Laboratory staff who measure out small volumes of watery liquid all day need an adjustable hand-held micropipette for disposable tips. One hand must draw up the liquid, deliver it with its last drop, and shed the used tip without touching it. The user must feel where the dose ends and read the set volume while holding the pipette. Between doses the hand should be able to relax without putting it down; gloved forefingers are up to 20 mm thick.

It takes standard 200 µl tips. These grip a nose 4.85 mm across at its end, with a 5° included taper, of which 7 mm must stand free. The pipette is wiped with dilute ethanol and is not autoclaved. Laboratories change worn seals themselves, and correct the delivered volume without altering the reading.

The maker is a moulder of small plastic parts with a few lathes. It has no unscrewing moulds, and assembles by hand.

| Need | Target or limit |
|---|---|
| Range | 20 to 200 µl, set and read to 1 µl |
| Systematic error at 200 µl (ISO 8655) | 1.6 µl at most |
| Whole thumb travel | 20 mm at most |
| Thumb force up to the end of the dose | 12 N at most |
| Rise in force that marks that end | 8 N at least |
| Thumb force for the last drop | 35 N at most |
| Extra displacement for the last drop | 25 µl at least |
| Correction of delivered volume | ±5 µl |
| Setting withstands a rubbing thumb | 2 N |
| Thumb force to shed a tip that holds with 25 N | 40 N at most |
| Misuse | 100 N from the thumb; tip rammed on with 100 N, pulled with 40 N |
| Length, mass | 270 mm, 115 g at most |
| Works cost | 15 euros at most |
| Volume | 50,000 a year |

**Design reasoning**

**What 1.6 µl means in millimetres**

A disposable tip calls for a cushion of air between piston and liquid, so the dose is piston area times stroke. The thumb may travel 20 mm in all, including the last drop. The error limit asks for a long stroke and the thumb for a short one.

The simplest counter has its units ring turned directly by the setting screw, one turn for 10 µl. Then the thread's pitch fixes the piston. With 1 mm pitch, 200 µl takes 20 mm and leaves nothing for the last drop. With 0.5 mm the stroke is 10 mm, and 1.6 µl is only 0.08 mm. I take M6 × 0.75: the stroke is 15 mm, and 1.6 µl is 0.12 mm.

The piston is 4.13 mm across, or 13.4 mm². It sweeps 201 µl in 15 mm; the extra 0.5 % allows for the air stretching under the liquid's weight.

**One axis for thumb, screw, counter and piston**

A counter beside the plunger would need a gear that turns while the plunger slides. Rings round the spindle need only two flats: the 6.6 mm spindle foot, 5 mm across its flats, turns the units ring and slides through it. A scale on the barrel would be cheaper, but 1 µl would be only 0.075 mm on it.

The acetal volume nut sits on the spindle, and its forks run on two ribs in the handle. Pressing moves nut and spindle together; turning the button moves the spindle through the nut. Stops act 6 µl beyond each end of the range.

The return spring lifts the nut against a 2 mm ledge in the handle, the upper stop. The first stop is a sliding collar held up by a second spring against a nut in the handle's top. Both ends of the dose are thus referred to one moulding.

**Two springs that the thumb can tell apart**

The return spring has 33 active coils of 0.6 mm wire. With G = 70 GPa its rate is 0.167 N/mm. At the first stop it is 46.8 mm shorter than free: 7.8 N, plus an assumed 2.5 N of seal drag, makes 10.3 N. At the top of the largest stroke it still pushes with 5.2 N, enough to bring back a seal that grips with 4 N.

The blow-out spring works at 1.74 N/mm and is fitted 6 mm short, so the force jumps by 10.4 N at the first stop. After 2.5 mm more the collar lands on the ledge.

**A seal that stands still**

A ring carried by the piston would need a true cylinder. A moulded bore with 0.5° of draft changes by 0.13 mm in radius over 15 mm, and the seal has only 0.19 mm of squeeze. A ground steel tube would solve that and burden the cost. So the O-ring stays in a short gland in the cone, and a ground stainless 316 rod slides through it. The cylinder below is a drafted clearance hole.

The ring is FKM, 4 × 1.5 mm, in silicone grease. An acetal bush, held down by the return spring, touches it with a narrow bead. End play there would count as volume.

**Counting to 200**

Two carry teeth on the units ring move a pinion a quarter turn, and the pinion moves the tens ring by one digit. A second pinion carries to the hundreds. Between carries, long pinion teeth ride on a plain rim and lock the next ring. The pinions are PA6 against acetal rings, so that unlike plastics mesh. A steel leaf with two arms clicks into ten notches on the units ring.

White digits 3 mm high are hot-stamped on the black rings, between the moulded ticks. The hundreds ring is the lowest, so upright digits would read backwards from the top. They lie on their sides instead, heads towards the hook, and the number reads from the tip towards the button.

**Shedding the tip**

A third stage on the main button would need no second button, but 8 mm more travel would bring the thumb to about 26 mm. The ejector therefore has its own button. An acetal pusher runs down the handle's side under a glued cover and drives a polypropylene sleeve round the cone. The sleeve leaves 7 mm of nose free. The pusher travels 8 mm and, after 0.3 mm of play in the latch, carries the sleeve's mouth past the end. A light spring brings both back.

**A body that hangs on a finger**

The PC-ABS handle is about 130 mm long, hook included, and 23 mm deep. Its hook has a hollow of 12.3 mm radius for a gloved finger. Solid, the hook would sink in the mould, so it is cored from above and closed by a screwed cover. PC-ABS serves because the pipette isn't autoclaved. Dilute ethanol can still craze it where screws and crushed ribs strain it: assembled handles must be tried with it, and if they craze, the handle needs another plastic.

The black cone is glass-filled polypropylene. It screws into a closure in the handle's foot, which two screws draw up against a step. Six crushed ribs take out the side play.

**Making 50,000 a year**

Twenty-one different pieces are moulded, with draft on their main cores. Five of them carry threads. Without unscrewing moulds these are tapped or cut afterwards, so the calibration nut's blank has a plain length to grip. Only spindle and piston are turned from bar; the piston is then ground. The click leaf is stamped from strip and the three springs are coiled.

Two O-rings, a 1.5 × 20 mm dowel as the pinions' axle, and six small screws are bought.

**Putting it together**

Window and ejector cover are glued on first. Spindle with volume nut, assembled counter and closure go in from below. Blow-out spring, collar and calibration nut go in from above, followed by hook cover, knob and cap. Piston, head and return spring enter from below; the cone, with O-ring and bush in place, slides over the greased piston and is screwed home. The pusher slides in from above with its spring, and the sleeve latches to it from below.

To change a seal, the user unlatches the sleeve and unscrews the cone by its 11 mm hexagon.

**Check against the brief**

*Range and reading:* met, with 18 turns of ten clicks and a stamped digit for each click.

*Systematic error:* to be tested by weighing water. An error of 0.01 mm in piston diameter costs 1 µl at 200 µl. Play in flats and forks may cost about 0.2 µl, so a setting is best approached from one side.

*Thumb travel:* met; 17.5 mm at 200 µl, 18 mm at the end of the thread.

*Force to the end of the dose:* not shown until the seal's drag is known; 10.3 N as calculated, and with wire of G = 80 GPa 46.8 mm × 0.191 N/mm + 2.5 N = 11.4 N. A spring 5 mm longer when free would give 12.4 N with that wire. The shorter one returns the piston less surely, but with the softer wire it still has 5.2 N at the top against a seal that grips with 4 N. A tighter seal adds to the thumb's force: its drag must be measured before release, and may not pass 3 N, or the gland must be made wider.

*Rise in force:* met; 10.4 N, and 9.8 N with the calibration nut set 5 µl up.

*Force for the last drop:* met; 25.5 N, or 29 N with the stiffer wire.

*Extra displacement:* met; 33 µl, and 28 µl with the calibration nut turned down to add 5 µl to the dose. Beyond about 0.6 of a turn down it falls short.

*Correction:* met; one turn of the calibration nut is 13.4 µl, and it has two turns downwards.

*Rubbing thumb:* to be tested; the click, with friction in the thread, should hold about 3.5 N at the cap's rim.

*Shedding a tip:* to be tested; 25 N plus at most 8 N of spring leaves 7 N for friction in the guides, which the off-centre push adds to.

*Misuse:* to be tested. The thumb's 100 N puts about 9 MPa into the ledge (100 N × 2.9 mm over 51 mm of circumference, 2 mm thick) and 15 MPa into the ejector's stop lugs. A 40 N pull gives each closure screw 20 N; both screws lie 8.8 mm to one side of the axis, so the closure's 29 mm depth in the handle must also take a tilt.

*Nose and finger room:* the nose has the given size, but its grip is to be tested with real tips; a 20 mm finger fits against the handle under the hollow's arc of 12.3 mm radius.

*Length and mass:* met; 241 mm at most, and 101 g.

*Works cost:* not costed; parts, threading, stamping and hand assembly have to be priced at 50,000 a year before the 15 euros can be judged. The moulded cylinder, the bought seal and having only two turned metal parts serve it; the five cut threads and the three stamped rings work against it. The hook's tip and the pad's edge are thick and may sink a little; if the first mouldings show it, both must be cored further.

design.py (build123d, millimetres) builds the pieces and their assembly, and ends with product, the parts list, where each made piece names the folder of its shop programs. Its other words: bodies: what moves as one, the first standing still; joins: how the copies of a body hold; joints: a tree, each at 0 in the pose drawn; holds_by: the pair that keeps a setting, or hand, or load; stops: copies that meet at the end of a range; couples: gears, screws, belts and cables; followers: pushed along until they touch; springs: their two ends; order: each copy with the way it comes from, and how far; show: about six seconds of the product at work; stands: false if it is held, hung or bolted down; comes_out: pulls right out; pushed: stays until it is moved on; bends: pressed aside as the other moves; yearly: how many are made in a year; spec: the ratings, loads, sizes and flows of such a product. Part 1 of 2:

FILE: design.py
"""Adjustable micropipette, 20 to 200 microlitres, set to 198."""
from math import acos, atan2, copysign, cos, degrees, hypot, pi, radians, sin, sqrt, tan

from build123d import *


# Handle. Its origin is on the axis at its foot, and heights count from there.
FOOT = 85                                    # above the nose
DRAFT = 0.5
HALF_DEPTH = 11.5
FLAT = 4.6                                   # half the front facet, even along the handle
BACK_X, CHEEK = -14.2, (-9, 9)               # round side under the hook, and where it meets the facet
SEAM, SIDE_X, SIDE_Y = (10.2, 9.7), 10.8, 9  # seam, and the flat side that the ejector runs on
TOP, TOP_SLOPE = 127.4, 7.5
BLANK_H = TOP + 4                            # clear of hook and slope
WALL, ROOM_X = 1.8, 9.1                      # wall at the foot, and the room's side towards the ejector
LEDGE, LEDGE_T, LEDGE_HOLE = 90, 2, 9        # upper stop
RIB_W, RIB_Y = 2, 7                          # guides of the volume nut
BORE_D = 16.3                                # over the ledge; closed all round, and under the thread's core size to the top
POCKET_W, POCKET_WALL, POCKET_Z = 11, 1.3, 102  # two pockets core the wall under the hook, and end at a web
GROOVE_Y, GROOVE_W = 7.9, 1.3                # for the cover's tongues
GROOVES = ((12, 124, 3), (93, 116, 4.3))     # from, to and depth; the deep length cores the corners beside the bore
HOOK_HALF, HOOK_EDGE, HOOK_CROWN, HOOK_TIP_R = 9.3, 1.7, 1, 1.9
HOOK_OUT, HOOK_OUT_R = (-21, 113.8), 16.7    # centres and radii of the hook's back and of its hollow
HOOK_IN, HOOK_IN_R = (-22.9, 110.2), 12.3
HOOK_ROOT = (-6, 127.9)                      # where its back starts
HOOK_NOSE_X = -37.1                          # a narrow land, on which the gate is trimmed
LID_SPAN, LID_HALF, LID_T = (-33, -8), 6.8, 1.5  # hook cover
TROUGH_SPAN, TROUGH_W, TROUGH_FLOOR = (-32, -10.5), 12, 2  # the hook is cored under its cover
HOLE_X, HOLE_D, SCREW_SEAT, SCREW_FLOOR = -23.5, 5, 124.2, 1.3
SCREW_D, HOOK_SCREW_L, SCREW_L = 1.7, 5, 8   # screws for plastics: the hook's, and those of closure and counter
SCREW_PILOT, SCREW_HOLE, SCREW_HEAD_D = 0.8 * SCREW_D, SCREW_D + 0.3, 3.2
WINDOW_Z, WINDOW_W, WINDOW_L, RECESS_L, RECESS_DEEP = 44, 6, 24, 27, 0.4
PANE_T, PANE_LAP, PANE_Y = 1, 0.7, -10.2     # the pane is glued all round on the floor of a rebate

# Metering
SETTING, LEAST, MOST, PER_TURN = 198, 20, 200, 10   # microlitres
OVERRUN = 6                                  # microlitres from each end of the range to its stop
THREAD_D, LEAD = 6, 0.75                     # M6 x 0.75
CUSHION = 1.005                              # the liquid's weight stretches the air, so the piston sweeps a little more
PISTON_D = round(sqrt(4 * PER_TURN * CUSHION / (pi * LEAD)), 2)
PER_UL = LEAD / PER_TURN
STROKE, BLOW_OUT = SETTING * PER_UL, 2.5
NUT_H, NUT_D = 12, 8.8
THREAD_L = NUT_H + (MOST - LEAST + 2 * OVERRUN) * PER_UL
JOURNAL_D, JOURNAL_AF, JOURNAL_L = 5, 4.1, 12
RELIEF_D, RELIEF_L, SHOULDER_D, SHOULDER_L = 5, 1.5, 7.8, 2
SHANK_D, SHANK_AF, SHANK_L, SHANK_FLATS = 6.6, 5, 26, 23
KNOB_SCREW_D, KNOB_SCREW_L, KNOB_TAP_DRILL, KNOB_TAP, KNOB_DRILL = 2.5, 6, 2.05, 5, 6.5
SOCKET_D, SOCKET_L = 3, 4                    # in the spindle's foot, for the piston head
HEAD_H, HEAD_GRIP, HEAD_TIGHT, PISTON_L, PISTON_LEAD_IN = 5, 4, 0.08, 56, (0.4, 1)
FIRST_STOP, COLLAR_TOP, COLLAR_D = 106, 110, 16.2
CAL_D, CAL_PITCH, CAL_H, CAL_PLAIN, CAL_CROWN, CAL_BORE = 18, 1, 15.8, 9.5, 1.3, 12.4  # M18 x 1, a ring nut that carries 14 N
CAL_TURNS, CAL_OUT = 2, 10                   # turns down to the end of its thread, and up until it is out
FRICTION_RING, CAL_GROOVE_Z, CAL_GROOVE_W = (15, 1), 2, 1.4  # an O-ring in a groove keeps it set; it passes the thread unsqueezed
CAL_TAPPED, CAL_MOUTH = COLLAR_TOP + CAL_PLAIN - CAL_TURNS * CAL_PITCH, 125.6  # the handle's thread, from and to
SPINDLE_Z = LEDGE - NUT_H - (MOST + OVERRUN - SETTING) * PER_UL
HEAD_Z = SPINDLE_Z - SHANK_L - HEAD_H
KNOB_Z = FIRST_STOP + STROKE
SPIGOT_L = KNOB_Z - SPINDLE_Z - THREAD_L

# Button; its stem tapers by the draft
STEM_D, KNOB_H, KNOB_HEAD_D, KNOB_HEAD_H, KNOB_HOLLOW_D, KNOB_FLOOR = 12, 33, 17.2, 6.8, 14.5, 2
CAP_D, CAP_H, CAP_WALL, CAP_EDGE, CAP_RIM, FACETS = 20.4, 8.5, 1.5, 2.4, 0.4, 10
SNAP_Z, SNAP_OUT, SNAP_H, SNAP_ARC = 2, 0.32, 1.5, 24  # the knob's two barbs; height above the cap's rim
SNAP_R = KNOB_HEAD_D / 2 * cos(pi / FACETS) + SNAP_OUT

# Counter drums, seen through the window
DIGITS, RING_PITCH, DRUM_R, DRUM_H, HUNDREDS_Z = 10, 6.2, 7.3, 2.8, 40.1
TENS_Z, UNITS_Z = HUNDREDS_Z + RING_PITCH, HUNDREDS_Z + 2 * RING_PITCH

# Counter works; teeth of module 0.6 as (radius, half thickness) at root, pitch circle and tip
RING_TEETH, RING_TOOTH, ROOT_R, RIM_R = 20, ((5.2, 0.5), (6, 0.45), (6.5, 0.2)), 5.35, 6.5
PINION_TEETH, PINION_TOOTH, PINION_ROOT_R = 8, ((1.5, 0.35), (2.4, 0.42), (2.95, 0.15)), 1.65
GEAR_H, RIM_H, RING_BORE_R, PINION_PLAY = 1, 0.9, 4.5, 0.3
RING_GAP = RING_PITCH - DRUM_H
AXLE_X, AXLE_D, AXLE_L, AXLE_HOLE = -8.5, 1.5, 20, 1.55
FRAME_Z, PLATE_T, FRAME_PLAY, FRAME_FRONT = 29, 1.5, 0.15, -8.1
POST_TOP = UNITS_Z + 0.2

# Click: two steel arms press with 1.5 N each into a crown on the units ring, and hold about 35 N mm
CLICK_R, CLICK_ANGLE, CLICK_PRELOAD = 5.75, 36, 0.6
CROWN_W, CROWN_H, NOTCH_DEEP, NOTCH_FLANK = 1.3, 0.8, 0.9, 35
CLICK_Z = UNITS_Z + DRUM_H + CROWN_H + 0.2
LEAF_T, LEAF_BEND_R, LEAF_BEND, TAB_W, TAB_LEAD, TAB_TAIL = 0.3, 1.2, 45, 2.3, 0.3, 0.8
ARM_ROOT, ARM_Y = -6.3, (3.4, 6.7)
CLAMP_T, CLAMP_SCREWS = 2.2, ((-7.95, 4.85), (-7.95, -4.85))
CLAMP_Z = CLICK_Z + LEAF_T
AXLE_Z = CLAMP_Z + 1.2 - AXLE_L
RIB_END = CLICK_Z + 0.3

# Tip cone; heights above its nose, which takes standard 200 microlitre tips
NOSE_D, NOSE_TAPER, NOSE_L = 4.85, 5, 12
CONE_L, CONE_NECK, HEX_AF, HEX_Z = 97, (7.2, 71), 11, 78
CONE_THREAD_D, CONE_PITCH, CONE_THREAD, CONE_SPIGOT_D = 14, 1, (85.5, 93), 12.6  # M14 x 1, seven turns
CYLINDER_D, CYLINDER_END, AIRWAY_D, AIRWAY_WAIST = 4.9, 59, 2.2, 28  # ends just under the pressed piston, for little dead air

# Seal: an O-ring of 60 Shore A in silicone grease, squeezed 12 %, fills 70 % of its gland
SEAL_RING, GLAND_D, GLAND_Z, GLAND_H = (4, 1.5), 6.75, 83, 2.3
BUSH_D, BUSH_H, BUSH_PLAY = 8.6, 2, 0.05
BEAD_H, BEAD_W = 0.7, (0.9, 0.4)             # touches the ring's crown only: end play would count as volume
GUIDE_D, GUIDE_L = 6.8, 37                   # the bush's tube keeps the return spring off the piston
BUSH_Z = GLAND_Z + GLAND_H - FOOT

# Closure
CLOSURE_TAPPED, CLOSURE_PLAY, CLOSURE_HOLE, STEP_W, STEP_H, STEP_HALF = 8.5, 0.1, 9.6, 0.7, 3, 8.75
CRUSH_RIBS, CRUSH_W, CRUSH = 6, 1.6, 0.04    # count, width, and how far each stands into the handle's wall
EAR_Z, CLOSURE_SCREWS = 1.5, ((8.8, 7), (8.8, -7))

# Ejector
EJECT = 8                                    # travel
COVER_H, COVER_X, COVER_TAPER, COVER_WALL, COVER_EDGE = 106, 20.8, 2.4, 1.5, 0.7
COVER_CROWN, COVER_SIDE_ANGLE, PUSHER_CROWN, PUSHER_SIDE_ANGLE = 1.9, 9, 1.4, 2
COVER_TONGUE_SPAN, COVER_TONGUE_H, BOND_LINE, PUSHER_PLAY = (12.2, 104.5), 2.7, 0.1, 0.35
PUSHER_X, PUSHER_BACK, PUSHER_HALF, PUSHER_WALL, PUSHER_END = 11, 18.8, 6.9, 1.5, 16
PAD_Z, PAD_H, PAD_X, PAD_HALVES, PAD_CORNER = 118.5, 5.8, 28.1, (8.7, 7.6), 4.5
PAD_CORE = ((0, 2.7, 13.2, 2.2), (10.6, 2.3, 11.7, 1.1))  # depth, middle, width and height at its mouth and floor
LUG_TOP, LUG_H, LUG_W, LUG_OUT, LANE_W = 66, 9, 2, 4.1, 2.6  # the spring's seat, and the lane in which the pusher slides over it
CROSS_RIB, LONG_RIB, EJECTOR_SPRING_L = 2, 1.2, 32
STOP_Y, STOP_W, STOP_OUT = 6.3, 1.5, 3.5     # two lugs under the pusher's walls take the thumb's full force
PRONG_X, PRONG_T, PRONG_W, PRONG_ROOT_W, BARB, BARB_Z, BARB_L = 10.95, 1.8, 7, 10, 1.2, 5.5, 3.5
TONGUE_X, TONGUE_T, TONGUE_W, TONGUE_END = PRONG_X + PRONG_T + 0.25, 1.3, 10.6, 2.5
LATCH_PLAY = 0.3
SLEEVE_R, SLEEVE_X, SLEEVE_WALL = 8.8, 12.4, 1.5
SLEEVE_NOSE_R, SLEEVE_NOSE_W = 3.5, 7        # the collar's nose is blunt, so that the prong goes on from its wall
FUNNEL, TUBE_D, TUBE_WALL, SLEEVE_END, MOUTH_D = (-12.3, -19.3), (9.5, 8.3), 1, -78, 5.9

# Coil springs: wire, outside diameter, active coils, free and fitted length
RETURN_SPRING = (0.6, 6.5, 33, 76, HEAD_Z - BUSH_Z - BUSH_H)
BLOW_OUT_SPRING = (1.1, 14.6, 3, 18.5, FIRST_STOP - PLATE_T - LEDGE - LEDGE_T)
EJECTOR_SPRING = (0.5, 4, 32, 41, EJECTOR_SPRING_L)
EJECTOR_SPRING_X = SIDE_X + 0.2 + EJECTOR_SPRING[1] / 2

UP = (Align.CENTER, Align.CENTER, Align.MIN)
DOWN = (Align.CENTER, Align.CENTER, Align.MAX)


def lean(length, angle=DRAFT):
    return length * tan(radians(angle))


def polar(radius, angle, centre=(0, 0)):
    return centre[0] + radius * cos(radians(angle)), centre[1] + radius * sin(radians(angle))


def level(z):
    return Plane.XY.offset(z)


def profile(*points):
    """A polygon of (x, z) points, to revolve or to extrude across; a third number rounds that corner."""
    with BuildSketch(Plane.XZ) as sketch:
        Polygon(*[point[:2] for point in points], align=None)
        for x, z, radius in [point for point in points if len(point) > 2]:
            fillet(sketch.vertices().sort_by_distance((x, z, 0))[0], radius)
    return sketch.sketch


def mirrored(points):
    return [(x, -y) for x, y in reversed(points)]


def two_flats(diameter, across, z):
    with BuildSketch(level(z)) as sketch:
        Circle(diameter / 2)
        Rectangle(diameter, across, mode=Mode.INTERSECT)
    return sketch.sketch


def sloped(x, z):
    """A plane through (x, z) that falls towards the ejector like the handle's top."""
    return Plane((x, 0, z), z_dir=(sin(radians(TOP_SLOPE)), 0, cos(radians(TOP_SLOPE))))


def room(z, play=0.0):
    """The section of the handle's lower room at height z, less the play."""
    cheek = (CHEEK[0] + WALL / 2, WALL * cos(radians(30)) - CHEEK[1])
    front = [cheek, (-FLAT + WALL / 4, WALL - HALF_DEPTH), (FLAT - WALL / 4, WALL - HALF_DEPTH)]
    with BuildSketch(level(z)) as sketch:
        with BuildLine():
            Polyline(front)
            ThreePointArc(front[-1], (ROOM_X, 0), mirrored(front)[0])
            Polyline(mirrored(front))
            ThreePointArc(mirrored(front)[-1], (BACK_X + WALL, 0), cheek)
        make_face()
        if z or play:
            offset(amount=-lean(z) - play, kind=Kind.INTERSECTION)
    return sketch.sketch


def hook_crest():
    """The angle on the hook's back at which its straight run from the root ends."""
    x, z = HOOK_ROOT[0] - HOOK_OUT[0], HOOK_ROOT[1] - HOOK_OUT[1]
    return degrees(atan2(z, x) + acos(HOOK_OUT_R / hypot(x, z)))


def hook():
    """The finger hook, solid, crowned from its middle plane; its tip touches both arcs."""
    crest, between = hook_crest(), Vector(HOOK_IN) - Vector(HOOK_OUT)
    a, b, c = HOOK_OUT_R - HOOK_TIP_R, HOOK_IN_R + HOOK_TIP_R, between.length
    end = degrees(atan2(between.Y, between.X) - acos((a * a + c * c - b * b) / (2 * a * c))) % 360
    tip = Vector(polar(a, end, HOOK_OUT))
    armpit = polar(HOOK_IN_R, 10, HOOK_IN)
    with BuildPart() as part:
        with BuildSketch(Plane.XZ):
            with BuildLine():
                back = CenterArc(HOOK_OUT, HOOK_OUT_R, crest, end - crest)
                nose = TangentArc(back @ 1, tip + (Vector(HOOK_IN) - tip).normalized() * HOOK_TIP_R, tangent=back % 1)
                TangentArc(nose @ 1, armpit, tangent=nose % 1)
                Polyline(armpit, (HOOK_ROOT[0], armpit[1]), HOOK_ROOT, back @ 0)
            make_face()
        extrude(amount=HOOK_HALF, taper=HOOK_CROWN)
        side = part.faces().sort_by(Axis.Y)[0]
        fillet([e for e in side.edges() if e.center().X < CHEEK[0]], HOOK_EDGE)
        split(bisect_by=Plane((HOOK_NOSE_X, 0, 0), z_dir=(1, lean(1, HOOK_CROWN), 0)))
        mirror(about=Plane.XZ)
    return part.part


def under_lid(depth=LID_T):
    """All that lies that far below the hook's back."""
    with BuildPart() as part:
        with BuildSketch(Plane.XZ):
            with BuildLine():
                arc = CenterArc(HOOK_OUT, HOOK_OUT_R - depth, hook_crest(), 180 - hook_crest())
                run = arc @ 0 - (arc % 0) * HOOK_OUT_R
                Polyline(arc @ 1, (run.X, HOOK_OUT[1]), run, arc @ 0)
            make_face()
        extrude(amount=2 * HALF_DEPTH, both=True)
    return part.part


def lid_plan(play=0.0):
    with BuildSketch(level(HOOK_OUT[1])) as sketch:
        with Locations((sum(LID_SPAN) / 2, 0)):
            RectangleRounded(LID_SPAN[1] - LID_SPAN[0] - 2 * play, 2 * (LID_HALF - play), 2 - play)
    return sketch.sketch


def step_plan(play=0.0):
    """The step in the handle's foot; it runs out on the ejector side, where the closure has its ears."""
    with BuildSketch() as sketch:
        add(room(0, play - STEP_W))
        Rectangle(SIDE_X - play, 2 * (STEP_HALF - play), align=(Align.MIN, Align.CENTER))
    return sketch.sketch


def pocket_plan(z, outline, bore):
    """A crescent between the round side's wall and the wall of a bore."""
    with BuildSketch(level(z)) as sketch:
        add(outline)
        Circle(bore / 2 + POCKET_WALL, mode=Mode.SUBTRACT)
        with Locations((BACK_X, 0)):
            Rectangle(-BACK_X, POCKET_W, mode=Mode.INTERSECT)
    return sketch.sketch


def lower_room():
    """What the foot core forms: the room under the ledge, a pocket over it, and the step and screw holes for the closure."""
    with BuildPart() as part:
        extrude(room(0), LEDGE, taper=DRAFT)
        extrude(pocket_plan(LEDGE, room(0, lean(LEDGE) + 0.1), BORE_D), POCKET_Z - LEDGE, taper=DRAFT)
        extrude(step_plan(), STEP_H)
        with Locations(*CLOSURE_SCREWS):
            Cylinder(SCREW_PILOT / 2, EAR_Z + SCREW_L + 0.8, align=UP)
    return part.part


def upper_room():
    """What the top core forms: bore, pocket, the hook's trough and the seat of its cover."""
    with BuildPart() as seat:
        extrude(lid_plan(), TOP)
        add(under_lid(LID_T + 0.1), mode=Mode.SUBTRACT)
    with BuildPart() as part:
        with BuildSketch(level(BLANK_H)):
            with Locations((sum(TROUGH_SPAN) / 2, 0)):
                RectangleRounded(TROUGH_SPAN[1] - TROUGH_SPAN[0], TROUGH_W, 1.5)
        extrude(amount=HOOK_IN[1] - TOP, taper=1)
        with Locations((HOOK_IN[0], 0, HOOK_IN[1])):
            Cylinder(HOOK_IN_R + TROUGH_FLOOR, 2 * HALF_DEPTH, rotation=(90, 0, 0), mode=Mode.SUBTRACT)
        with Locations((HOLE_X, 0, SCREW_SEAT + SCREW_FLOOR)):
            Cone(HOLE_D / 2 + 1.5, HOLE_D / 2 + 1.2, 3, align=DOWN, mode=Mode.SUBTRACT)
        add(seat.part)
        depth = BLANK_H - LEDGE - LEDGE_T
        with Locations((0, 0, LEDGE + LEDGE_T)):
            Cone(BORE_D / 2, BORE_D / 2 + lean(depth), depth, align=UP)
        with Locations((0, 0, CAL_MOUTH)):
            Cylinder(CAL_D / 2 + 0.1, BLANK_H - CAL_MOUTH, align=UP)
        extrude(pocket_plan(BLANK_H, room(0, -0.3), CAL_D - 0.2), POCKET_Z + WALL - BLANK_H, taper=DRAFT)
    return part.part


def make_handle(threaded=True):
    half = [CHEEK, (-FLAT, HALF_DEPTH), (FLAT, HALF_DEPTH), SEAM, (SIDE_X, SIDE_Y)]
    with BuildPart() as part:
        with BuildSketch():
            with BuildLine():
                Polyline(half + mirrored(half))
                ThreePointArc(mirrored(half)[-1], (BACK_X, 0), CHEEK)
            make_face()
        extrude(amount=BLANK_H)
        split(bisect_by=sloped(0, TOP), keep=Keep.BOTTOM)
        add(hook())
        add(lower_room(), mode=Mode.SUBTRACT)
        add(upper_room(), mode=Mode.SUBTRACT)
        with Locations((0, 0, LEDGE)):
            Cylinder(LEDGE_HOLE / 2, LEDGE_T, align=UP, mode=Mode.SUBTRACT)
        if threaded:  # tapped, for want of an unscrewing core
            with Locations((0, 0, CAL_TAPPED)):
                Cylinder(CAL_D / 2, TOP, align=UP, mode=Mode.SUBTRACT)
        # ribs that guide the volume nut; their ends keep the counter down
        rib_depth = HALF_DEPTH - 1.5 - RIB_Y
        with BuildSketch(level(LEDGE)):
            with GridLocations(0, 2 * RIB_Y + rib_depth, 1, 2):
                Rectangle(RIB_W + 2 * lean(LEDGE - RIB_END), rib_depth + 2 * lean(LEDGE - RIB_END))
        extrude(amount=RIB_END - LEDGE, taper=DRAFT)
        # window opening, its rebate, and the recess with its sloping ends
        with Locations((0, -HALF_DEPTH, WINDOW_Z)):
            Box(WINDOW_W, 2 * (WALL + 1), WINDOW_L, mode=Mode.SUBTRACT)
            Box(WINDOW_W + 2 * PANE_LAP, 2 * (HALF_DEPTH + PANE_Y), WINDOW_L + 2 * PANE_LAP, mode=Mode.SUBTRACT)
        with BuildSketch(Plane.XZ.offset(HALF_DEPTH)):
            with Locations((0, WINDOW_Z)):
                Rectangle(2 * SEAM[0], RECESS_L + 2 * RECESS_DEEP)
        extrude(amount=-RECESS_DEEP, taper=45, mode=Mode.SUBTRACT)
        # ejector side: grooves for the cover, spring seat and lower stops
        for low, high, deep in GROOVES:
            with BuildSketch(Plane.YZ.offset(SIDE_X)):
                with Locations((0, (low + high) / 2)), GridLocations(2 * GROOVE_Y, 0, 2, 1):
                    Rectangle(GROOVE_W, high - low)
            extrude(amount=-deep, taper=DRAFT, mode=Mode.SUBTRACT)
        with BuildSketch(Plane.YZ.offset(SIDE_X)):
            with Locations((0, LUG_TOP - LUG_H / 2)):
                Rectangle(LUG_W, LUG_H)
        extrude(amount=LUG_OUT, taper=DRAFT)
        with BuildSketch(Plane.YZ.offset(SIDE_X)):
            with Locations((0, (STEP_H + PUSHER_END - EJECT) / 2)), GridLocations(2 * STOP_Y, 0, 2, 1):
                Rectangle(STOP_W, PUSHER_END - EJECT - STEP_H)
        extrude(amount=STOP_OUT, taper=DRAFT)
        # screw hole under the hook
        with Locations((HOLE_X, 0, SCREW_SEAT)):
            Cylinder(HOLE_D / 2, 4, align=DOWN, mode=Mode.SUBTRACT)
            Cylinder(SCREW_HOLE / 2, SCREW_FLOOR, align=UP, mode=Mode.SUBTRACT)
    return part.part


def make_hook_cover():
    boss_z = SCREW_SEAT + SCREW_FLOOR
    with BuildPart() as part:
        add(hook())
        extrude(lid_plan(0.1), TOP, mode=Mode.INTERSECT)
        add(under_lid(), mode=Mode.SUBTRACT)
        Cylinder(CAL_D / 2 + 0.2, 2 * TOP, align=UP, mode=Mode.SUBTRACT)
        with Locations((HOLE_X, 0, boss_z)):
            Cone(1.9, 2, HOOK_SCREW_L - SCREW_FLOOR + 0.3, align=UP)
            Cylinder(SCREW_PILOT / 2, HOOK_SCREW_L - SCREW_FLOOR + 0.5, align=UP, mode=Mode.SUBTRACT)
    return part.part


def make_window():
    with BuildPart() as part:
        with BuildSketch(Plane.XZ.offset(-PANE_Y)):
            Rectangle(WINDOW_W + 2 * PANE_LAP - 0.2, WINDOW_L + 2 * PANE_LAP - 0.2)
        extrude(amount=PANE_T)
    return part.part


def d_section(z, half, back, crown, side_angle):
    """Section of cover and pusher: sides that close in from the handle, and a round back."""
    side = [(SIDE_X - 1, half + lean(1, side_angle)), (back - crown, half - lean(back - crown - SIDE_X, side_angle))]
    with BuildSketch(level(z)) as sketch:
        with BuildLine():
            Polyline(mirrored(side) + side)
            ThreePointArc(side[-1], (back, 0), mirrored(side)[0])
        make_face()
        fillet(sketch.vertices().group_by(Axis.X)[-1], 0.8)
    return sketch.sketch


def tapering(section, drop):
    """A section carried down along the cover's slant."""
    return Solid.extrude(section.face(), (-COVER_TAPER * drop / COVER_H, 0, -drop))

def cover_room():
    return tapering(d_section(COVER_H, PUSHER_HALF + PUSHER_PLAY, COVER_X - COVER_WALL, PUSHER_CROWN, PUSHER_SIDE_ANGLE), COVER_H)

def make_ejector_cover():
    with BuildPart() as part:
        add(tapering(d_section(COVER_H, SEAM[1] - 0.1, COVER_X, COVER_CROWN, COVER_SIDE_ANGLE), COVER_H))
        split(bisect_by=Plane.YZ.offset(SIDE_X))
        split(bisect_by=sloped(SIDE_X, COVER_H - 0.1), keep=Keep.BOTTOM)
        fillet(part.faces().sort_by(Axis.Z)[-1].edges().sort_by(Axis.X)[1:], COVER_EDGE)
        add(cover_room(), mode=Mode.SUBTRACT)
        split(bisect_by=Plane((SIDE_X, 0, 0.05), z_dir=(-lean(1, 1), 0, 1)))
        # tongues, glued on both flanks in the handle's grooves
        with BuildSketch(Plane.YZ.offset(SIDE_X)):
            with Locations((0, sum(COVER_TONGUE_SPAN) / 2)), GridLocations(2 * GROOVE_Y, 0, 2, 1):
                Rectangle(GROOVE_W - 2 * BOND_LINE, COVER_TONGUE_SPAN[1] - COVER_TONGUE_SPAN[0])
        extrude(amount=-COVER_TONGUE_H, taper=DRAFT)
    return part.part


def make_pusher():
    """It slides in from above with the spring in its pocket, and comes out again once the sleeve is unlatched."""
    seat = LUG_TOP + EJECTOR_SPRING_L
    shoulder, pocket = seat - EJECTOR_SPRING[3] + 1, EJECTOR_SPRING[1] + 0.4
    with BuildPart() as pad:
        edge = [(PUSHER_X, PAD_HALVES[0]), (PAD_X, PAD_HALVES[1])]
        with BuildSketch(level(PAD_Z - 1)) as plan:
            Polygon(*mirrored(edge), *edge, align=None)
            fillet(plan.vertices().group_by(Axis.X)[-1], PAD_CORNER)
        extrude(amount=PAD_H + 2, dir=(0, 0, 1))
        split(bisect_by=sloped(PUSHER_X, PAD_Z + PAD_H), keep=Keep.BOTTOM)
        split(bisect_by=Plane((PUSHER_X, 0, PAD_Z), z_dir=(-lean(1, 1), 0, 1)))
        fillet([e for e in pad.edges() - pad.edges().filter_by(Axis.Z) if e.center().X > PUSHER_X + 1], 1.2)
    with BuildPart() as hollow:
        inner = d_section(COVER_H, PUSHER_HALF - PUSHER_WALL, PUSHER_BACK - PUSHER_WALL, 1, PUSHER_SIDE_ANGLE)
        add(tapering(inner, COVER_H - PUSHER_END))
        extrude(inner, PAD_Z - COVER_H, dir=(0, 0, 1))
        # cross ribs at foot and head, and the block in which the spring lies
        root = lean(PUSHER_BACK - PUSHER_X)
        with BuildSketch(Plane.YZ.offset(PUSHER_BACK)):
            with Locations(*[(0, z + CROSS_RIB / 2) for z in (PUSHER_END, shoulder - CROSS_RIB, seat, PAD_Z - CROSS_RIB / 2)]):
                Rectangle(2 * PUSHER_HALF, CROSS_RIB + 2 * root)
            with Locations((0, (shoulder + seat) / 2)), GridLocations(pocket + LONG_RIB, 0, 2, 1):
                Rectangle(LONG_RIB, seat - shoulder + CROSS_RIB)
        extrude(amount=SIDE_X - PUSHER_BACK, taper=DRAFT, mode=Mode.SUBTRACT)
        with BuildSketch(Plane.YZ.offset(PUSHER_BACK)):
            with Locations((0, (shoulder + seat) / 2)):
                Rectangle(LONG_RIB, seat - shoulder + CROSS_RIB)
        extrude(amount=SIDE_X + pocket - PUSHER_BACK, taper=DRAFT, mode=Mode.SUBTRACT)
        # lane for the handle's lug
        with BuildSketch(Plane.YZ.offset(SIDE_X)):
            with Locations((0, (TONGUE_END + LUG_TOP) / 2)):
                Rectangle(LANE_W, LUG_TOP - TONGUE_END)
        extrude(amount=LUG_OUT + 0.2, taper=DRAFT)
    with BuildPart() as part:
        outer = d_section(COVER_H, PUSHER_HALF, PUSHER_BACK, PUSHER_CROWN, PUSHER_SIDE_ANGLE)
        add(tapering(outer, COVER_H - PUSHER_END))
        extrude(outer, PAD_Z + 1 - COVER_H, dir=(0, 0, 1))
        split(bisect_by=Plane.YZ.offset(PUSHER_X))
        split(bisect_by=Plane((PUSHER_X, 0, PUSHER_END + 0.01), z_dir=(-lean(1), 0, 1)))
        add(pad.part)
        add(hollow.part, mode=Mode.SUBTRACT)
        for depth, middle, width, height in PAD_CORE:
            with BuildSketch(Plane.YZ.offset(PUSHER_X + depth)):
                with Locations((0, PAD_Z + middle)):
                    Rectangle(width, height)
        loft(mode=Mode.SUBTRACT)
        # sprung tongue with an eye for the sleeve's barb; the lane parts it in two
        with BuildSketch(Plane.YZ.offset(TONGUE_X)):
            with Locations((0, TONGUE_END)):
                Rectangle(TONGUE_W, PUSHER_END + CROSS_RIB / 2 - TONGUE_END, align=(Align.CENTER, Align.MIN))
                Rectangle(LANE_W, LUG_TOP, align=(Align.CENTER, Align.MIN), mode=Mode.SUBTRACT)
            with Locations((0, BARB_Z)):
                Rectangle(PRONG_W + LATCH_PLAY, BARB_L + LATCH_PLAY, align=(Align.CENTER, Align.MIN), mode=Mode.SUBTRACT)
        extrude(amount=TONGUE_T)
    return part.part


def sleeve_body(wall, tube_wall):
    """Collar, funnel and tube, that far inside the sleeve's outer faces."""
    corner = SLEEVE_X - SLEEVE_NOSE_R, SLEEVE_NOSE_W / 2
    flank = degrees(atan2(corner[1], corner[0]) + acos((SLEEVE_R - SLEEVE_NOSE_R) / hypot(*corner)))
    big, small, neck = SLEEVE_R - wall, SLEEVE_NOSE_R - wall, TUBE_D[0] / 2 - tube_wall
    side = [polar(big, flank), *[polar(small, angle, corner) for angle in (flank, flank / 2, 0)]]
    with BuildPart() as part:
        with BuildSketch():
            with BuildLine():
                ThreePointArc(mirrored(side)[-1], (-big, 0), side[0])
                Line(side[:2])
                ThreePointArc(side[1:])
                Line(side[-1], mirrored(side)[0])
                ThreePointArc(mirrored(side)[:3])
                Line(mirrored(side)[2:])
            make_face()
        extrude(amount=-FUNNEL[0], dir=(0, 0, -1), taper=DRAFT)
        with BuildLine(level(FUNNEL[1]), mode=Mode.PRIVATE) as ring:
            corners = [15, 50, flank + 6, 354 - flank, 310, 345, 375]
            for start, end in zip(corners, corners[1:]):
                CenterArc((0, 0), neck, start, end - start)
        add(Solid.make_loft([part.faces().sort_by(Axis.Z)[0].outer_wire(), ring.wire()], ruled=True))
        with Locations((0, 0, FUNNEL[1])):
            Cone(TUBE_D[1] / 2 - tube_wall, neck, FUNNEL[1] - SLEEVE_END, align=DOWN)
    return part.part


def prong_face():
    """The prong's outer face from its root up to the barb: it leans out, so that the mould needs no slide."""
    return [(SLEEVE_X, 0), (PRONG_X + PRONG_T + 0.05, BARB_Z)]


def make_ejector_sleeve():
    outside, top = PRONG_X + PRONG_T, PUSHER_END - LATCH_PLAY
    with BuildPart() as part:
        add(sleeve_body(0, 0))
        fillet(part.edges().sort_by(Axis.Z)[0], 1)
        add(sleeve_body(SLEEVE_WALL, TUBE_WALL), mode=Mode.SUBTRACT)
        lip = TUBE_D[1] / 2 - TUBE_WALL
        revolve(profile((MOUTH_D / 2, SLEEVE_END), (lip, SLEEVE_END), (lip + 0.2, SLEEVE_END + 2), (MOUTH_D / 2, SLEEVE_END + 1.5)))
        # prong with its barb: it widens to its root, and the chamfer keeps the pusher's force over the collar's wall
        with BuildPart():
            edge = [(PRONG_ROOT_W / 2, 0), (PRONG_W / 2, BARB_Z - 0.5), (PRONG_W / 2 - lean(top), top)]
            with BuildSketch(Plane.YZ):
                Polygon(*edge, *[(-y, z) for y, z in reversed(edge)], align=None)
            extrude(amount=2 * SLEEVE_X)
            extrude(profile((PRONG_X, 0), *prong_face(), (TONGUE_X + BARB, BARB_Z), (TONGUE_X + BARB, BARB_Z + 0.5), (outside + 0.05, BARB_Z + BARB_L),
                            (outside - 0.05, top - 2), (SLEEVE_X - 0.1, top), (PRONG_X + lean(top), top)), PRONG_W, both=True, mode=Mode.INTERSECT)
    return part.part


def make_tip_cone(threaded=True):
    hex_top, gland_top = CONE_THREAD[0], GLAND_Z + GLAND_H
    with BuildPart() as part:
        revolve(profile((0, 0), (NOSE_D / 2, 0), (NOSE_D / 2 + lean(NOSE_L, NOSE_TAPER / 2), NOSE_L), (CONE_NECK[0] / 2, CONE_NECK[1]),
                        (HEX_AF / 2 - 0.3, HEX_Z), (0, HEX_Z)))
        fillet(part.edges().sort_by(Axis.Z)[0], 0.4)
        with BuildSketch(level(hex_top)):
            RegularPolygon(HEX_AF / 2, 6, major_radius=False)
        extrude(amount=HEX_Z - hex_top, taper=DRAFT)
        # the spigot over the thread seats in the closure; the thread is cut on a drafted blank
        crest, spigot = CONE_THREAD_D / 2, CONE_SPIGOT_D / 2
        taper = 0 if threaded else lean(CONE_THREAD[1] - hex_top)
        revolve(profile((0, hex_top), (crest, hex_top), (crest - taper, CONE_THREAD[1] - 0.7), (spigot, CONE_THREAD[1]),
                        (spigot - lean(CONE_L - CONE_THREAD[1], 1), CONE_L), (0, CONE_L)))
        revolve(profile((0, 0), (AIRWAY_D / 2 + lean(AIRWAY_WAIST), 0), (AIRWAY_D / 2, AIRWAY_WAIST), (AIRWAY_D / 2 + lean(CYLINDER_END - AIRWAY_WAIST), CYLINDER_END),
                        (CYLINDER_D / 2 - lean(GLAND_Z - CYLINDER_END), CYLINDER_END + 1.5), (CYLINDER_D / 2, GLAND_Z), (GLAND_D / 2, GLAND_Z),
                        (GLAND_D / 2, gland_top - 0.3), (GLAND_D / 2 + 0.15, gland_top), (BUSH_D / 2 + BUSH_PLAY, gland_top),
                        (BUSH_D / 2 + BUSH_PLAY + lean(CONE_L - gland_top), CONE_L), (0, CONE_L)), mode=Mode.SUBTRACT)
    return part.part


def make_closure(threaded=True):
    """Two screws draw its flange up against the handle, and ribs that are crushed in the bore leave it no side play."""
    seat, wall = CONE_L - FOOT, 1.3
    deck = seat + PLATE_T
    with BuildPart() as part:
        with BuildSketch():
            with PolarLocations(0, CRUSH_RIBS // 2):
                Rectangle(-2 * BACK_X, CRUSH_W)
        extrude(amount=FRAME_Z - 1, taper=DRAFT)
        extrude(room(0, -CRUSH), FRAME_Z, taper=DRAFT, mode=Mode.INTERSECT)
        extrude(room(0, CLOSURE_PLAY), FRAME_Z, taper=DRAFT)
        extrude(step_plan(CLOSURE_PLAY), STEP_H)
        # ears, with room under them for the screws' heads
        with BuildSketch():
            with Locations(*[(x + 1, y + copysign(1, y)) for x, y in CLOSURE_SCREWS]):
                RectangleRounded(SCREW_HEAD_D + 2.4, SCREW_HEAD_D + 2.4, SCREW_HEAD_D / 2 + 0.2)
        extrude(amount=EAR_Z, mode=Mode.SUBTRACT)
        with Locations(*CLOSURE_SCREWS):
            Cylinder(SCREW_HOLE / 2, STEP_H, align=UP, mode=Mode.SUBTRACT)
        extrude(room(FRAME_Z, CLOSURE_PLAY + wall), deck - FRAME_Z, taper=DRAFT, mode=Mode.SUBTRACT)
        with BuildSketch(level(deck)):
            SlotArc(Edge.make_circle(CONE_THREAD_D / 2 + 2.2, start_angle=150, end_angle=210), 1.8)
        extrude(amount=2 - deck, taper=DRAFT, mode=Mode.SUBTRACT)
        minor = (CONE_THREAD_D - CONE_PITCH) / 2
        revolve(profile((0, 0), (minor + lean(seat), 0), (minor, seat), (CLOSURE_HOLE / 2, seat), (CLOSURE_HOLE / 2, deck), (0, deck)), mode=Mode.SUBTRACT)
        if threaded:  # tapped, for want of an unscrewing core
            Cylinder(CONE_THREAD_D / 2, CLOSURE_TAPPED, align=UP, mode=Mode.SUBTRACT)
    return part.part


def make_seal_bush():
    """z = 0 is the face that the return spring holds down on the cone's shoulder."""
    bore, outside, guide, crown = PISTON_D / 2 + BUSH_PLAY, BUSH_D / 2, GUIDE_D / 2, (PISTON_D + GLAND_D) / 4
    root, tip = (width / 2 for width in BEAD_W)
    with BuildPart() as part:
        revolve(profile((bore, 0), (crown - root, 0), (crown - tip, -BEAD_H), (crown + tip, -BEAD_H), (crown + root, 0), (outside, 0),
                        (outside + lean(GUIDE_L), GUIDE_L), (guide + lean(GUIDE_L - BUSH_H), GUIDE_L), (guide, BUSH_H), (bore, BUSH_H)))
    return part.part


def make_piston():
    # its top is knurled where the head grips it; drawn plain
    r, (inward, along) = PISTON_D / 2, PISTON_LEAD_IN
    with BuildPart() as part:
        revolve(profile((0, 0), (r - inward, 0), (r, along), (r, PISTON_L - along), (r - inward, PISTON_L), (0, PISTON_L)))
    return part.part


def make_piston_head():
    r, pin = SHANK_D / 2, SOCKET_D / 2 - 0.1
    with BuildPart() as part:
        revolve(profile((0, 0), (r, 0), (r - lean(HEAD_H, 1), HEAD_H), (pin, HEAD_H), (pin, HEAD_H + 2), (pin - 0.5, HEAD_H + 2.8), (0, HEAD_H + 2.8)))
        Cylinder((PISTON_D - HEAD_TIGHT) / 2, HEAD_GRIP, align=UP, mode=Mode.SUBTRACT)
    return part.part


def spindle_outline():
    """(radius, z) from the foot to the top; z = 0 is the collar's face under the thread."""
    shank, collar, relief, crest, journal = (d / 2 for d in (SHANK_D, SHOULDER_D, RELIEF_D, THREAD_D, JOURNAL_D))
    top = THREAD_L + JOURNAL_L
    return [(shank - 0.4, -SHANK_L), (shank, 0.4 - SHANK_L), (shank, -SHOULDER_L), (collar, -SHOULDER_L), (collar, 0), (relief, 0), (relief, RELIEF_L),
            (crest, RELIEF_L), (crest, THREAD_L - 0.5), (journal, THREAD_L), (journal, top - 0.3), (journal - 0.3, top)]


def make_spindle():
    top = THREAD_L + JOURNAL_L
    with BuildPart() as part:
        revolve(profile((0, -SHANK_L), *spindle_outline(), (0, top)))
        with Locations((0, 0, -SHANK_L)), GridLocations(0, SHANK_AF + 2, 1, 2):
            Box(SHOULDER_D, 2, SHANK_FLATS, align=UP, mode=Mode.SUBTRACT)
        # the journal's flats taper like the knob's socket, and so bear along their whole length
        with BuildSketch(level(THREAD_L)):
            with GridLocations(0, JOURNAL_AF + 2, 1, 2):
                Rectangle(SHOULDER_D, 2)
        extrude(amount=JOURNAL_L, taper=-DRAFT, mode=Mode.SUBTRACT)
        with Locations((0, 0, top)):
            Cylinder(KNOB_SCREW_D / 2, KNOB_TAP, align=DOWN, mode=Mode.SUBTRACT)
            Cylinder(KNOB_TAP_DRILL / 2, KNOB_DRILL, align=DOWN, mode=Mode.SUBTRACT)
        with Locations((0, 0, -SHANK_L)):
            Cylinder(SOCKET_D / 2, SOCKET_L, align=UP, mode=Mode.SUBTRACT)
    return part.part


def make_volume_nut(threaded=True):
    slot, web = RIB_W + 2 * lean(LEDGE - RIB_END) + 0.2, 2.4
    with BuildPart() as part:
        with BuildSketch(level(NUT_H)) as plan:
            Circle(NUT_D / 2)
            Rectangle(web, 2 * RIB_Y - 2)
            with GridLocations(0, 2 * RIB_Y - 0.2, 1, 2):
                RectangleRounded(slot + 3.2, 3.4, 0.6)
            with GridLocations(0, 2 * RIB_Y + 2, 1, 2):
                RectangleRounded(slot, 3, 0.4, mode=Mode.SUBTRACT)
            fillet([v for v in plan.vertices() if abs(abs(v.X) - web / 2) < 0.01 and abs(v.Y) < RIB_Y - 1], 0.4)
        extrude(amount=-NUT_H, taper=DRAFT)
        if threaded:
            Cylinder(THREAD_D / 2, NUT_H, align=UP, mode=Mode.SUBTRACT)
        else:
            Cone((THREAD_D - LEAD) / 2 - 0.2, (THREAD_D - LEAD) / 2 - 0.1, NUT_H, align=UP, mode=Mode.SUBTRACT)
    return part.part


def make_stop_collar():
    """z = 0 is the face that the knob lands on."""
    high, tail = COLLAR_TOP - FIRST_STOP, LEDGE + LEDGE_T + BLOW_OUT - FIRST_STOP
    r, bore, hole, tail_r = COLLAR_D / 2, CAL_BORE / 2, LEDGE_HOLE / 2, BLOW_OUT_SPRING[1] / 2 - BLOW_OUT_SPRING[0] - 0.2
    with BuildPart() as part:
        revolve(profile((hole, 0), (bore, 0, 0.35), (bore + lean(high), high), (r, high), (r - lean(high, 1), -PLATE_T), (tail_r, -PLATE_T, 0.3),
                        (tail_r - lean(-tail), tail), (hole + lean(-tail), tail)))
    return part.part


def make_calibration_nut(threaded=True):
    crest, plain, bore, seat = CAL_D / 2, COLLAR_D / 2, CAL_BORE / 2, FRICTION_RING[0] / 2
    shoulder, low, high = CAL_H - CAL_CROWN, CAL_GROOVE_Z - CAL_GROOVE_W / 2, CAL_GROOVE_Z + CAL_GROOVE_W / 2
    stock = 0 if threaded else 0.2  # the thread is cut
    with BuildPart() as part:
        revolve(profile((bore + lean(CAL_H), 0), (plain, 0), (plain, low - 0.05), (seat, low), (seat, high), (plain, high + 0.05), (plain, CAL_PLAIN - 0.02, 0.4),
                        (crest + stock, CAL_PLAIN), (crest + stock, shoulder - 0.6), (plain, shoulder), (plain, CAL_H), (bore, CAL_H)))
        # notches for the key
        with Locations((0, 0, CAL_H)), PolarLocations(bore + 1, 4, 45):
            Box(4, 2, CAL_CROWN, align=DOWN, mode=Mode.SUBTRACT)
    return part.part


def facets(across_corners):
    return RegularPolygon(across_corners / 2, FACETS, rotation=180 / FACETS)


def barb_section(z):
    """Its underside slopes at 45 degrees, so that the cap strips from its core and pulls off for service."""
    root = SNAP_R - SNAP_OUT - 0.2
    return profile((root, z - SNAP_R + root), (SNAP_R, z), (SNAP_R, z + 0.3), (root, z + SNAP_H))


def make_knob():
    """z = 0 is the shoulder that makes the first stop."""
    stem, spigot, hollow = STEM_D / 2, LEDGE_HOLE / 2 - 0.25, KNOB_HOLLOW_D / 2
    floor, deck, rim = JOURNAL_L + KNOB_FLOOR - SPIGOT_L, KNOB_H - PLATE_T, KNOB_H - KNOB_HEAD_H
    bore, barb = stem - 1.8, KNOB_H + CAP_WALL - CAP_H + SNAP_Z
    with BuildPart() as part:
        for end in (KNOB_H, rim):
            with BuildSketch(level(barb)):
                facets(KNOB_HEAD_D)
            extrude(amount=end - barb, taper=DRAFT)
        # two barbs near the rim, where skirt and cap both give
        for angle in (0, 180):
            revolve(barb_section(barb).rotate(Axis.Z, angle + 360 / FACETS - SNAP_ARC / 2), revolution_arc=SNAP_ARC)
        with Locations((0, 0, rim)):
            Cone(hollow, hollow - lean(deck - rim, 1), deck - rim, align=UP, mode=Mode.SUBTRACT)
        revolve(profile((0, -SPIGOT_L), (spigot - lean(SPIGOT_L), -SPIGOT_L), (spigot, 0, 0.25), (stem - lean(deck * 0.7), 0), (stem + lean(deck * 0.3), deck), (0, deck)))
        revolve(profile((0, floor), (2.75, floor, 0.25), (2.75 + lean(PLATE_T - floor), PLATE_T), (bore, PLATE_T + 1, 0.8), (bore + lean(deck), KNOB_H), (0, KNOB_H)),
                mode=Mode.SUBTRACT)
        extrude(two_flats(JOURNAL_D + 0.15 + 2 * lean(JOURNAL_L), JOURNAL_AF + 0.15, -SPIGOT_L), JOURNAL_L, taper=DRAFT, mode=Mode.SUBTRACT)
        Cylinder(KNOB_SCREW_D / 2 + 0.2, 2 * SPIGOT_L, mode=Mode.SUBTRACT)
    return part.part


def make_cap():
    with BuildPart() as part:
        revolve(profile((0, 0), (CAP_D / 2 + 0.2, 0), (CAP_D / 2 - 0.3, CAP_H, CAP_EDGE), (0, CAP_H)))
        with BuildSketch():
            facets(CAP_D)
        extrude(amount=CAP_H, taper=1, mode=Mode.INTERSECT)
        fillet(part.edges().group_by(Axis.Z)[0], CAP_RIM)
        # ten-sided socket, and the shallow groove for the knob's barbs
        with BuildSketch():
            facets(KNOB_HEAD_D + 0.1 + 2 * lean(SNAP_Z))
        extrude(amount=CAP_H - CAP_WALL, taper=DRAFT, mode=Mode.SUBTRACT)
        revolve(barb_section(SNAP_Z), mode=Mode.SUBTRACT)
    return part.part


def teeth(flank, count, first=0, pitch=None, z=0):
    """Teeth round the axis, from the three points of one flank."""
    with BuildSketch(mode=Mode.PRIVATE) as tooth:
        with BuildLine():
            ThreePointArc(*flank)
            ThreePointArc(*mirrored(flank))
            Line(flank[0], mirrored(flank)[-1])
            Line(flank[-1], mirrored(flank)[0])
        make_face()
    with BuildSketch(level(z)) as sketch:
        with PolarLocations(0, count, first, count * pitch if pitch else 360):
            add(tooth.sketch)
    return sketch.sketch

def number_ring(geared, carries):
    """A drum from z = 0, with ticks between the places of its stamped digits; the gear lies on top, rim and carry teeth hang under it."""
    pitch, hub = 360 / RING_TEETH, RING_GAP - GEAR_H
    with BuildPart() as part:
        Cylinder(DRUM_R, DRUM_H, align=UP)
        with PolarLocations(DRUM_R, DIGITS, 180 / DIGITS):
            Box(0.4, 0.4, DRUM_H, rotation=(0, 0, 45), align=UP, mode=Mode.SUBTRACT)
        if geared:
            with Locations((0, 0, DRUM_H)):
                Cylinder(ROOT_R, GEAR_H, align=UP)
            extrude(teeth(RING_TOOTH, RING_TEETH, pitch / 2, z=DRUM_H), GEAR_H, dir=(0, 0, 1))
        if carries:
            Cylinder(ROOT_R, hub, align=DOWN)
            with BuildSketch():
                Circle(RIM_R + 0.005)
                Polygon((0, 0), polar(DRUM_R, -pitch / 2), polar(DRUM_R, pitch / 2), align=None, mode=Mode.SUBTRACT)
            extrude(amount=RIM_H, dir=(0, 0, -1))
            extrude(teeth(RING_TOOTH, 2, -pitch / 2, pitch), hub - 0.15, dir=(0, 0, -1))
        with Locations((0, 0, -hub)):
            height = RING_PITCH if geared else hub + 0.4
            bore = RING_BORE_R if carries else RING_BORE_R + lean(RING_PITCH)  # the post is thicker at its foot
            Cone(bore, bore - lean(height), height, align=UP, mode=Mode.SUBTRACT)
    return part.part


def make_units_ring():
    half = NOTCH_DEEP / tan(radians(NOTCH_FLANK))
    with BuildPart() as crown:  # a click notch for each digit
        Cylinder(CLICK_R + CROWN_W / 2, CROWN_H, align=DOWN)
        Cylinder(CLICK_R - CROWN_W / 2, CROWN_H, align=DOWN, mode=Mode.SUBTRACT)
        notch = extrude(profile((0, -NOTCH_DEEP), (half, 0), (-half, 0)), CROWN_W, both=True, mode=Mode.PRIVATE)
        with PolarLocations(CLICK_R, DIGITS, CLICK_ANGLE - UNITS_ANGLE):
            add(notch, rotation=(0, 0, 90), mode=Mode.SUBTRACT)
    with BuildPart() as part:
        add(number_ring(geared=False, carries=True))
        extrude(two_flats(SHANK_D + 0.3, SHANK_AF + 0.2, 0), DRUM_H, mode=Mode.SUBTRACT)
        with Locations((0, 0, DRUM_H + CROWN_H)):
            add(crown.part)
    return part.part


def make_tens_ring():
    return number_ring(geared=True, carries=True)


def make_hundreds_ring():
    return number_ring(geared=True, carries=False)


def make_pinion():
    height = RING_GAP - PINION_PLAY
    with BuildPart() as part:
        Cylinder(PINION_ROOT_R, height, align=UP)
        extrude(teeth(PINION_TOOTH, PINION_TEETH // 2), height - RIM_H - 0.25, dir=(0, 0, 1))
        extrude(teeth(PINION_TOOTH, PINION_TEETH // 2, 360 / PINION_TEETH), height, dir=(0, 0, 1))
        Cylinder(AXLE_D / 2 + 0.1, height, align=UP, mode=Mode.SUBTRACT)
    return part.part


def counter_plan(z, play=FRAME_PLAY, front=FRAME_FRONT):
    """The handle's room at height z, flattened behind the window."""
    with BuildSketch(level(z)) as sketch:
        add(level(z).to_local_coords(room(z, play)))
        with Locations((0, front)):
            Rectangle(3 * HALF_DEPTH, 3 * HALF_DEPTH, align=(Align.CENTER, Align.MIN), mode=Mode.INTERSECT)
    return sketch.sketch


def make_counter_frame():
    deck, drum_top = FRAME_Z + PLATE_T, HUNDREDS_Z - 0.2
    post, bore, ceiling = RING_BORE_R - 0.2, SHANK_D / 2 + 0.15, drum_top - PLATE_T
    with BuildPart() as part:
        extrude(counter_plan(deck), CLICK_Z - deck, taper=DRAFT)
        # openings for the window and the pinions, and the bore round the rings
        for middle, size, floor in (((0, -DRUM_R), (WINDOW_W + 0.7, DRUM_R), deck), ((AXLE_X, 0), (DRUM_R, 2 * PINION_TOOTH[-1][0] + 0.9), drum_top)):
            with BuildSketch(level(CLICK_Z)):
                with Locations(middle):
                    Rectangle(*size)
            extrude(amount=floor - CLICK_Z, taper=DRAFT, mode=Mode.SUBTRACT)
        with Locations((0, 0, drum_top)):
            Cone(DRUM_R + 0.2, DRUM_R + 0.2 + lean(CLICK_Z - drum_top), CLICK_Z - drum_top, align=UP, mode=Mode.SUBTRACT)
        extrude(room(FRAME_Z, FRAME_PLAY), PLATE_T, taper=DRAFT)
        revolve(profile((0, deck), (DRUM_R + lean(drum_top - deck), deck), (DRUM_R, drum_top), (ROOT_R, drum_top), (ROOT_R, HUNDREDS_Z),
                        (post + lean(POST_TOP - HUNDREDS_Z), HUNDREDS_Z), (post, POST_TOP), (0, POST_TOP)))
        # cored from below, with a boss for the axle
        extrude(counter_plan(FRAME_Z, FRAME_PLAY + PLATE_T, 2 - DRUM_R), ceiling - FRAME_Z, taper=DRAFT, mode=Mode.SUBTRACT)
        with Locations((0, 0, ceiling)):
            Cone(bore + lean(POST_TOP - ceiling), bore, POST_TOP - ceiling, align=UP, mode=Mode.SUBTRACT)
        with Locations((AXLE_X - 0.5, 0, ceiling)):
            Box(4.4, 3.4, 2, align=DOWN)
        with Locations((AXLE_X, 0, AXLE_Z)):
            Cylinder(AXLE_HOLE / 2, AXLE_L, align=UP, mode=Mode.SUBTRACT)
        with Locations(*[(x, y, CLICK_Z) for x, y in CLAMP_SCREWS]):
            Cylinder(SCREW_PILOT / 2, SCREW_L - CLAMP_T + 0.5, align=DOWN, mode=Mode.SUBTRACT)
    return part.part


def clamp_plan(front):
    """The counter's outline behind that line, with holes for the two screws."""
    with BuildSketch() as sketch:
        add(room(0, lean(CLICK_Z) + FRAME_PLAY))
        with Locations((front, 0)):
            Rectangle(-BACK_X, 2 * ARM_Y[1], align=(Align.MAX, Align.CENTER), mode=Mode.INTERSECT)
        with Locations(*CLAMP_SCREWS):
            Circle(SCREW_D / 2 + 0.1, mode=Mode.SUBTRACT)
    return sketch.sketch


def click_tab():
    """A tab's underside as (along, z) from its nose: where it leaves the arm, its two bends, and its end."""
    outer = LEAF_BEND_R + LEAF_T
    seated = UNITS_Z + DRUM_H + CROWN_H - NOTCH_DEEP + outer / cos(radians(NOTCH_FLANK))
    deep = CLICK_Z - seated + CLICK_PRELOAD + outer / cos(radians(LEAF_BEND))
    knee = -deep / lean(1, LEAF_BEND)
    return (knee - lean(LEAF_BEND_R, LEAF_BEND / 2) - TAB_LEAD, 0), (knee, 0), (0, -deep), polar(lean(outer, LEAF_BEND) + TAB_TAIL, LEAF_BEND, (0, -deep))


def on_tab(along, across):
    return polar(along, CLICK_ANGLE - 90, polar(CLICK_R + across, CLICK_ANGLE))


def leaf_plan(end):
    """The click spring's base and arms."""
    start, front = click_tab()[0][0], ARM_ROOT - 0.5
    arm = [(front - 0.1, ARM_Y[0]), on_tab(start, -TAB_W / 2), on_tab(end, -TAB_W / 2), on_tab(end, TAB_W / 2), on_tab(start - 0.5, TAB_W / 2), (front - 0.1, ARM_Y[1])]
    with BuildSketch() as sketch:
        add(clamp_plan(front))
        Polygon(*arm, align=None)
        Polygon(*mirrored(arm), align=None)
        fillet([v for v in sketch.vertices() if abs(v.X - front) < 0.01 and abs(v.Y) < ARM_Y[0] + 0.1], 0.5)
        with Locations((AXLE_X, 0)):
            Circle(AXLE_D / 2 + 0.15, mode=Mode.SUBTRACT)
    return sketch.sketch


def make_click_spring():
    # its arms are drawn unbent, so their noses stand in the units ring by the preload
    start, knee, nose, end = click_tab()
    inner, outer = LEAF_BEND_R, LEAF_BEND_R + LEAF_T
    side = profile(start, (*knee, inner), (*nose, outer), end, polar(LEAF_T, LEAF_BEND + 90, end), (0, nose[1] + LEAF_T / cos(radians(LEAF_BEND)), inner),
                   (knee[0] + lean(LEAF_T, LEAF_BEND / 2), LEAF_T, outer), (start[0], LEAF_T))
    with BuildPart() as part:
        extrude(Location(on_tab(0, 0), CLICK_ANGLE - 90) * side, TAB_W / 2, both=True)
        mirror(about=Plane.XZ)
        extrude(leaf_plan(start[0] + TAB_LEAD / 2), LEAF_T, dir=(0, 0, 1))
    return part.part


def make_spring_clamp():
    with BuildPart() as part:
        extrude(clamp_plan(ARM_ROOT), CLAMP_T)
        # a toe between the arms keeps the rings down
        with Locations((-CLICK_R, 0, -LEAF_T)):
            Box(CROWN_W + 0.5, 2 * ARM_Y[0] - 1.2, LEAF_T + CLAMP_T, align=UP)
        # a blind hole shuts the axle in
        with Locations((AXLE_X, 0, 0)):
            Cylinder(AXLE_HOLE / 2, AXLE_Z + AXLE_L + 0.15 - CLAMP_Z, align=UP, mode=Mode.SUBTRACT)
    return part.part


def coil(wire, outer, coils, free, fitted):
    with BuildPart() as part:
        Cylinder(outer / 2, fitted, align=UP)
        Cylinder(outer / 2 - wire, fitted, align=UP, mode=Mode.SUBTRACT)
    return part.part


def make_return_spring():
    return coil(*RETURN_SPRING)


def make_blow_out_spring():
    return coil(*BLOW_OUT_SPRING)


def make_ejector_spring():
    return coil(*EJECTOR_SPRING)


def o_ring(bore, cord):  # drawn round, though it is squeezed
    with BuildPart() as part:
        Torus((bore + cord) / 2, cord / 2)
    return part.part


def make_o_ring():
    return o_ring(*SEAL_RING)


def make_friction_ring():
    return o_ring(*FRICTION_RING)


def make_axle():
    with BuildPart() as part:
        Cylinder(AXLE_D / 2, AXLE_L, align=UP)
        chamfer(part.edges().filter_by(GeomType.CIRCLE), 0.15)
    return part.part


def pan_screw(d, length, head_d, head_h, point):
    with BuildPart() as part:
        revolve(profile((0, -length), (d / 2 - point[0], -length), (d / 2, point[1] - length), (d / 2, 0), (head_d / 2, 0), (head_d / 2, head_h / 2),
                        (head_d * 0.3, head_h), (0, head_h)))
        with Locations((0, 0, head_h)):
            for angle in (0, 90):
                Box(d, d / 4, head_h / 2, rotation=(0, 0, angle), align=DOWN, mode=Mode.SUBTRACT)
    return part.part


def make_knob_screw():
    return pan_screw(KNOB_SCREW_D, KNOB_SCREW_L, 5, 2.1, (0.3, 0.3))


def make_screw(length=SCREW_L):
    return pan_screw(SCREW_D, length, SCREW_HEAD_D, 1.4, (0.7, 1.35))


def at(z, x=0, y=0, turn=0):
    """A place that high above the handle's foot."""
    return Location((x, y, FOOT + z), (0, 0, turn))


def showing(digit):
    """A ring's angle: its carry teeth pass the pinion between 9 and 0."""
    return 180 - (9.5 - digit) * 360 / DIGITS
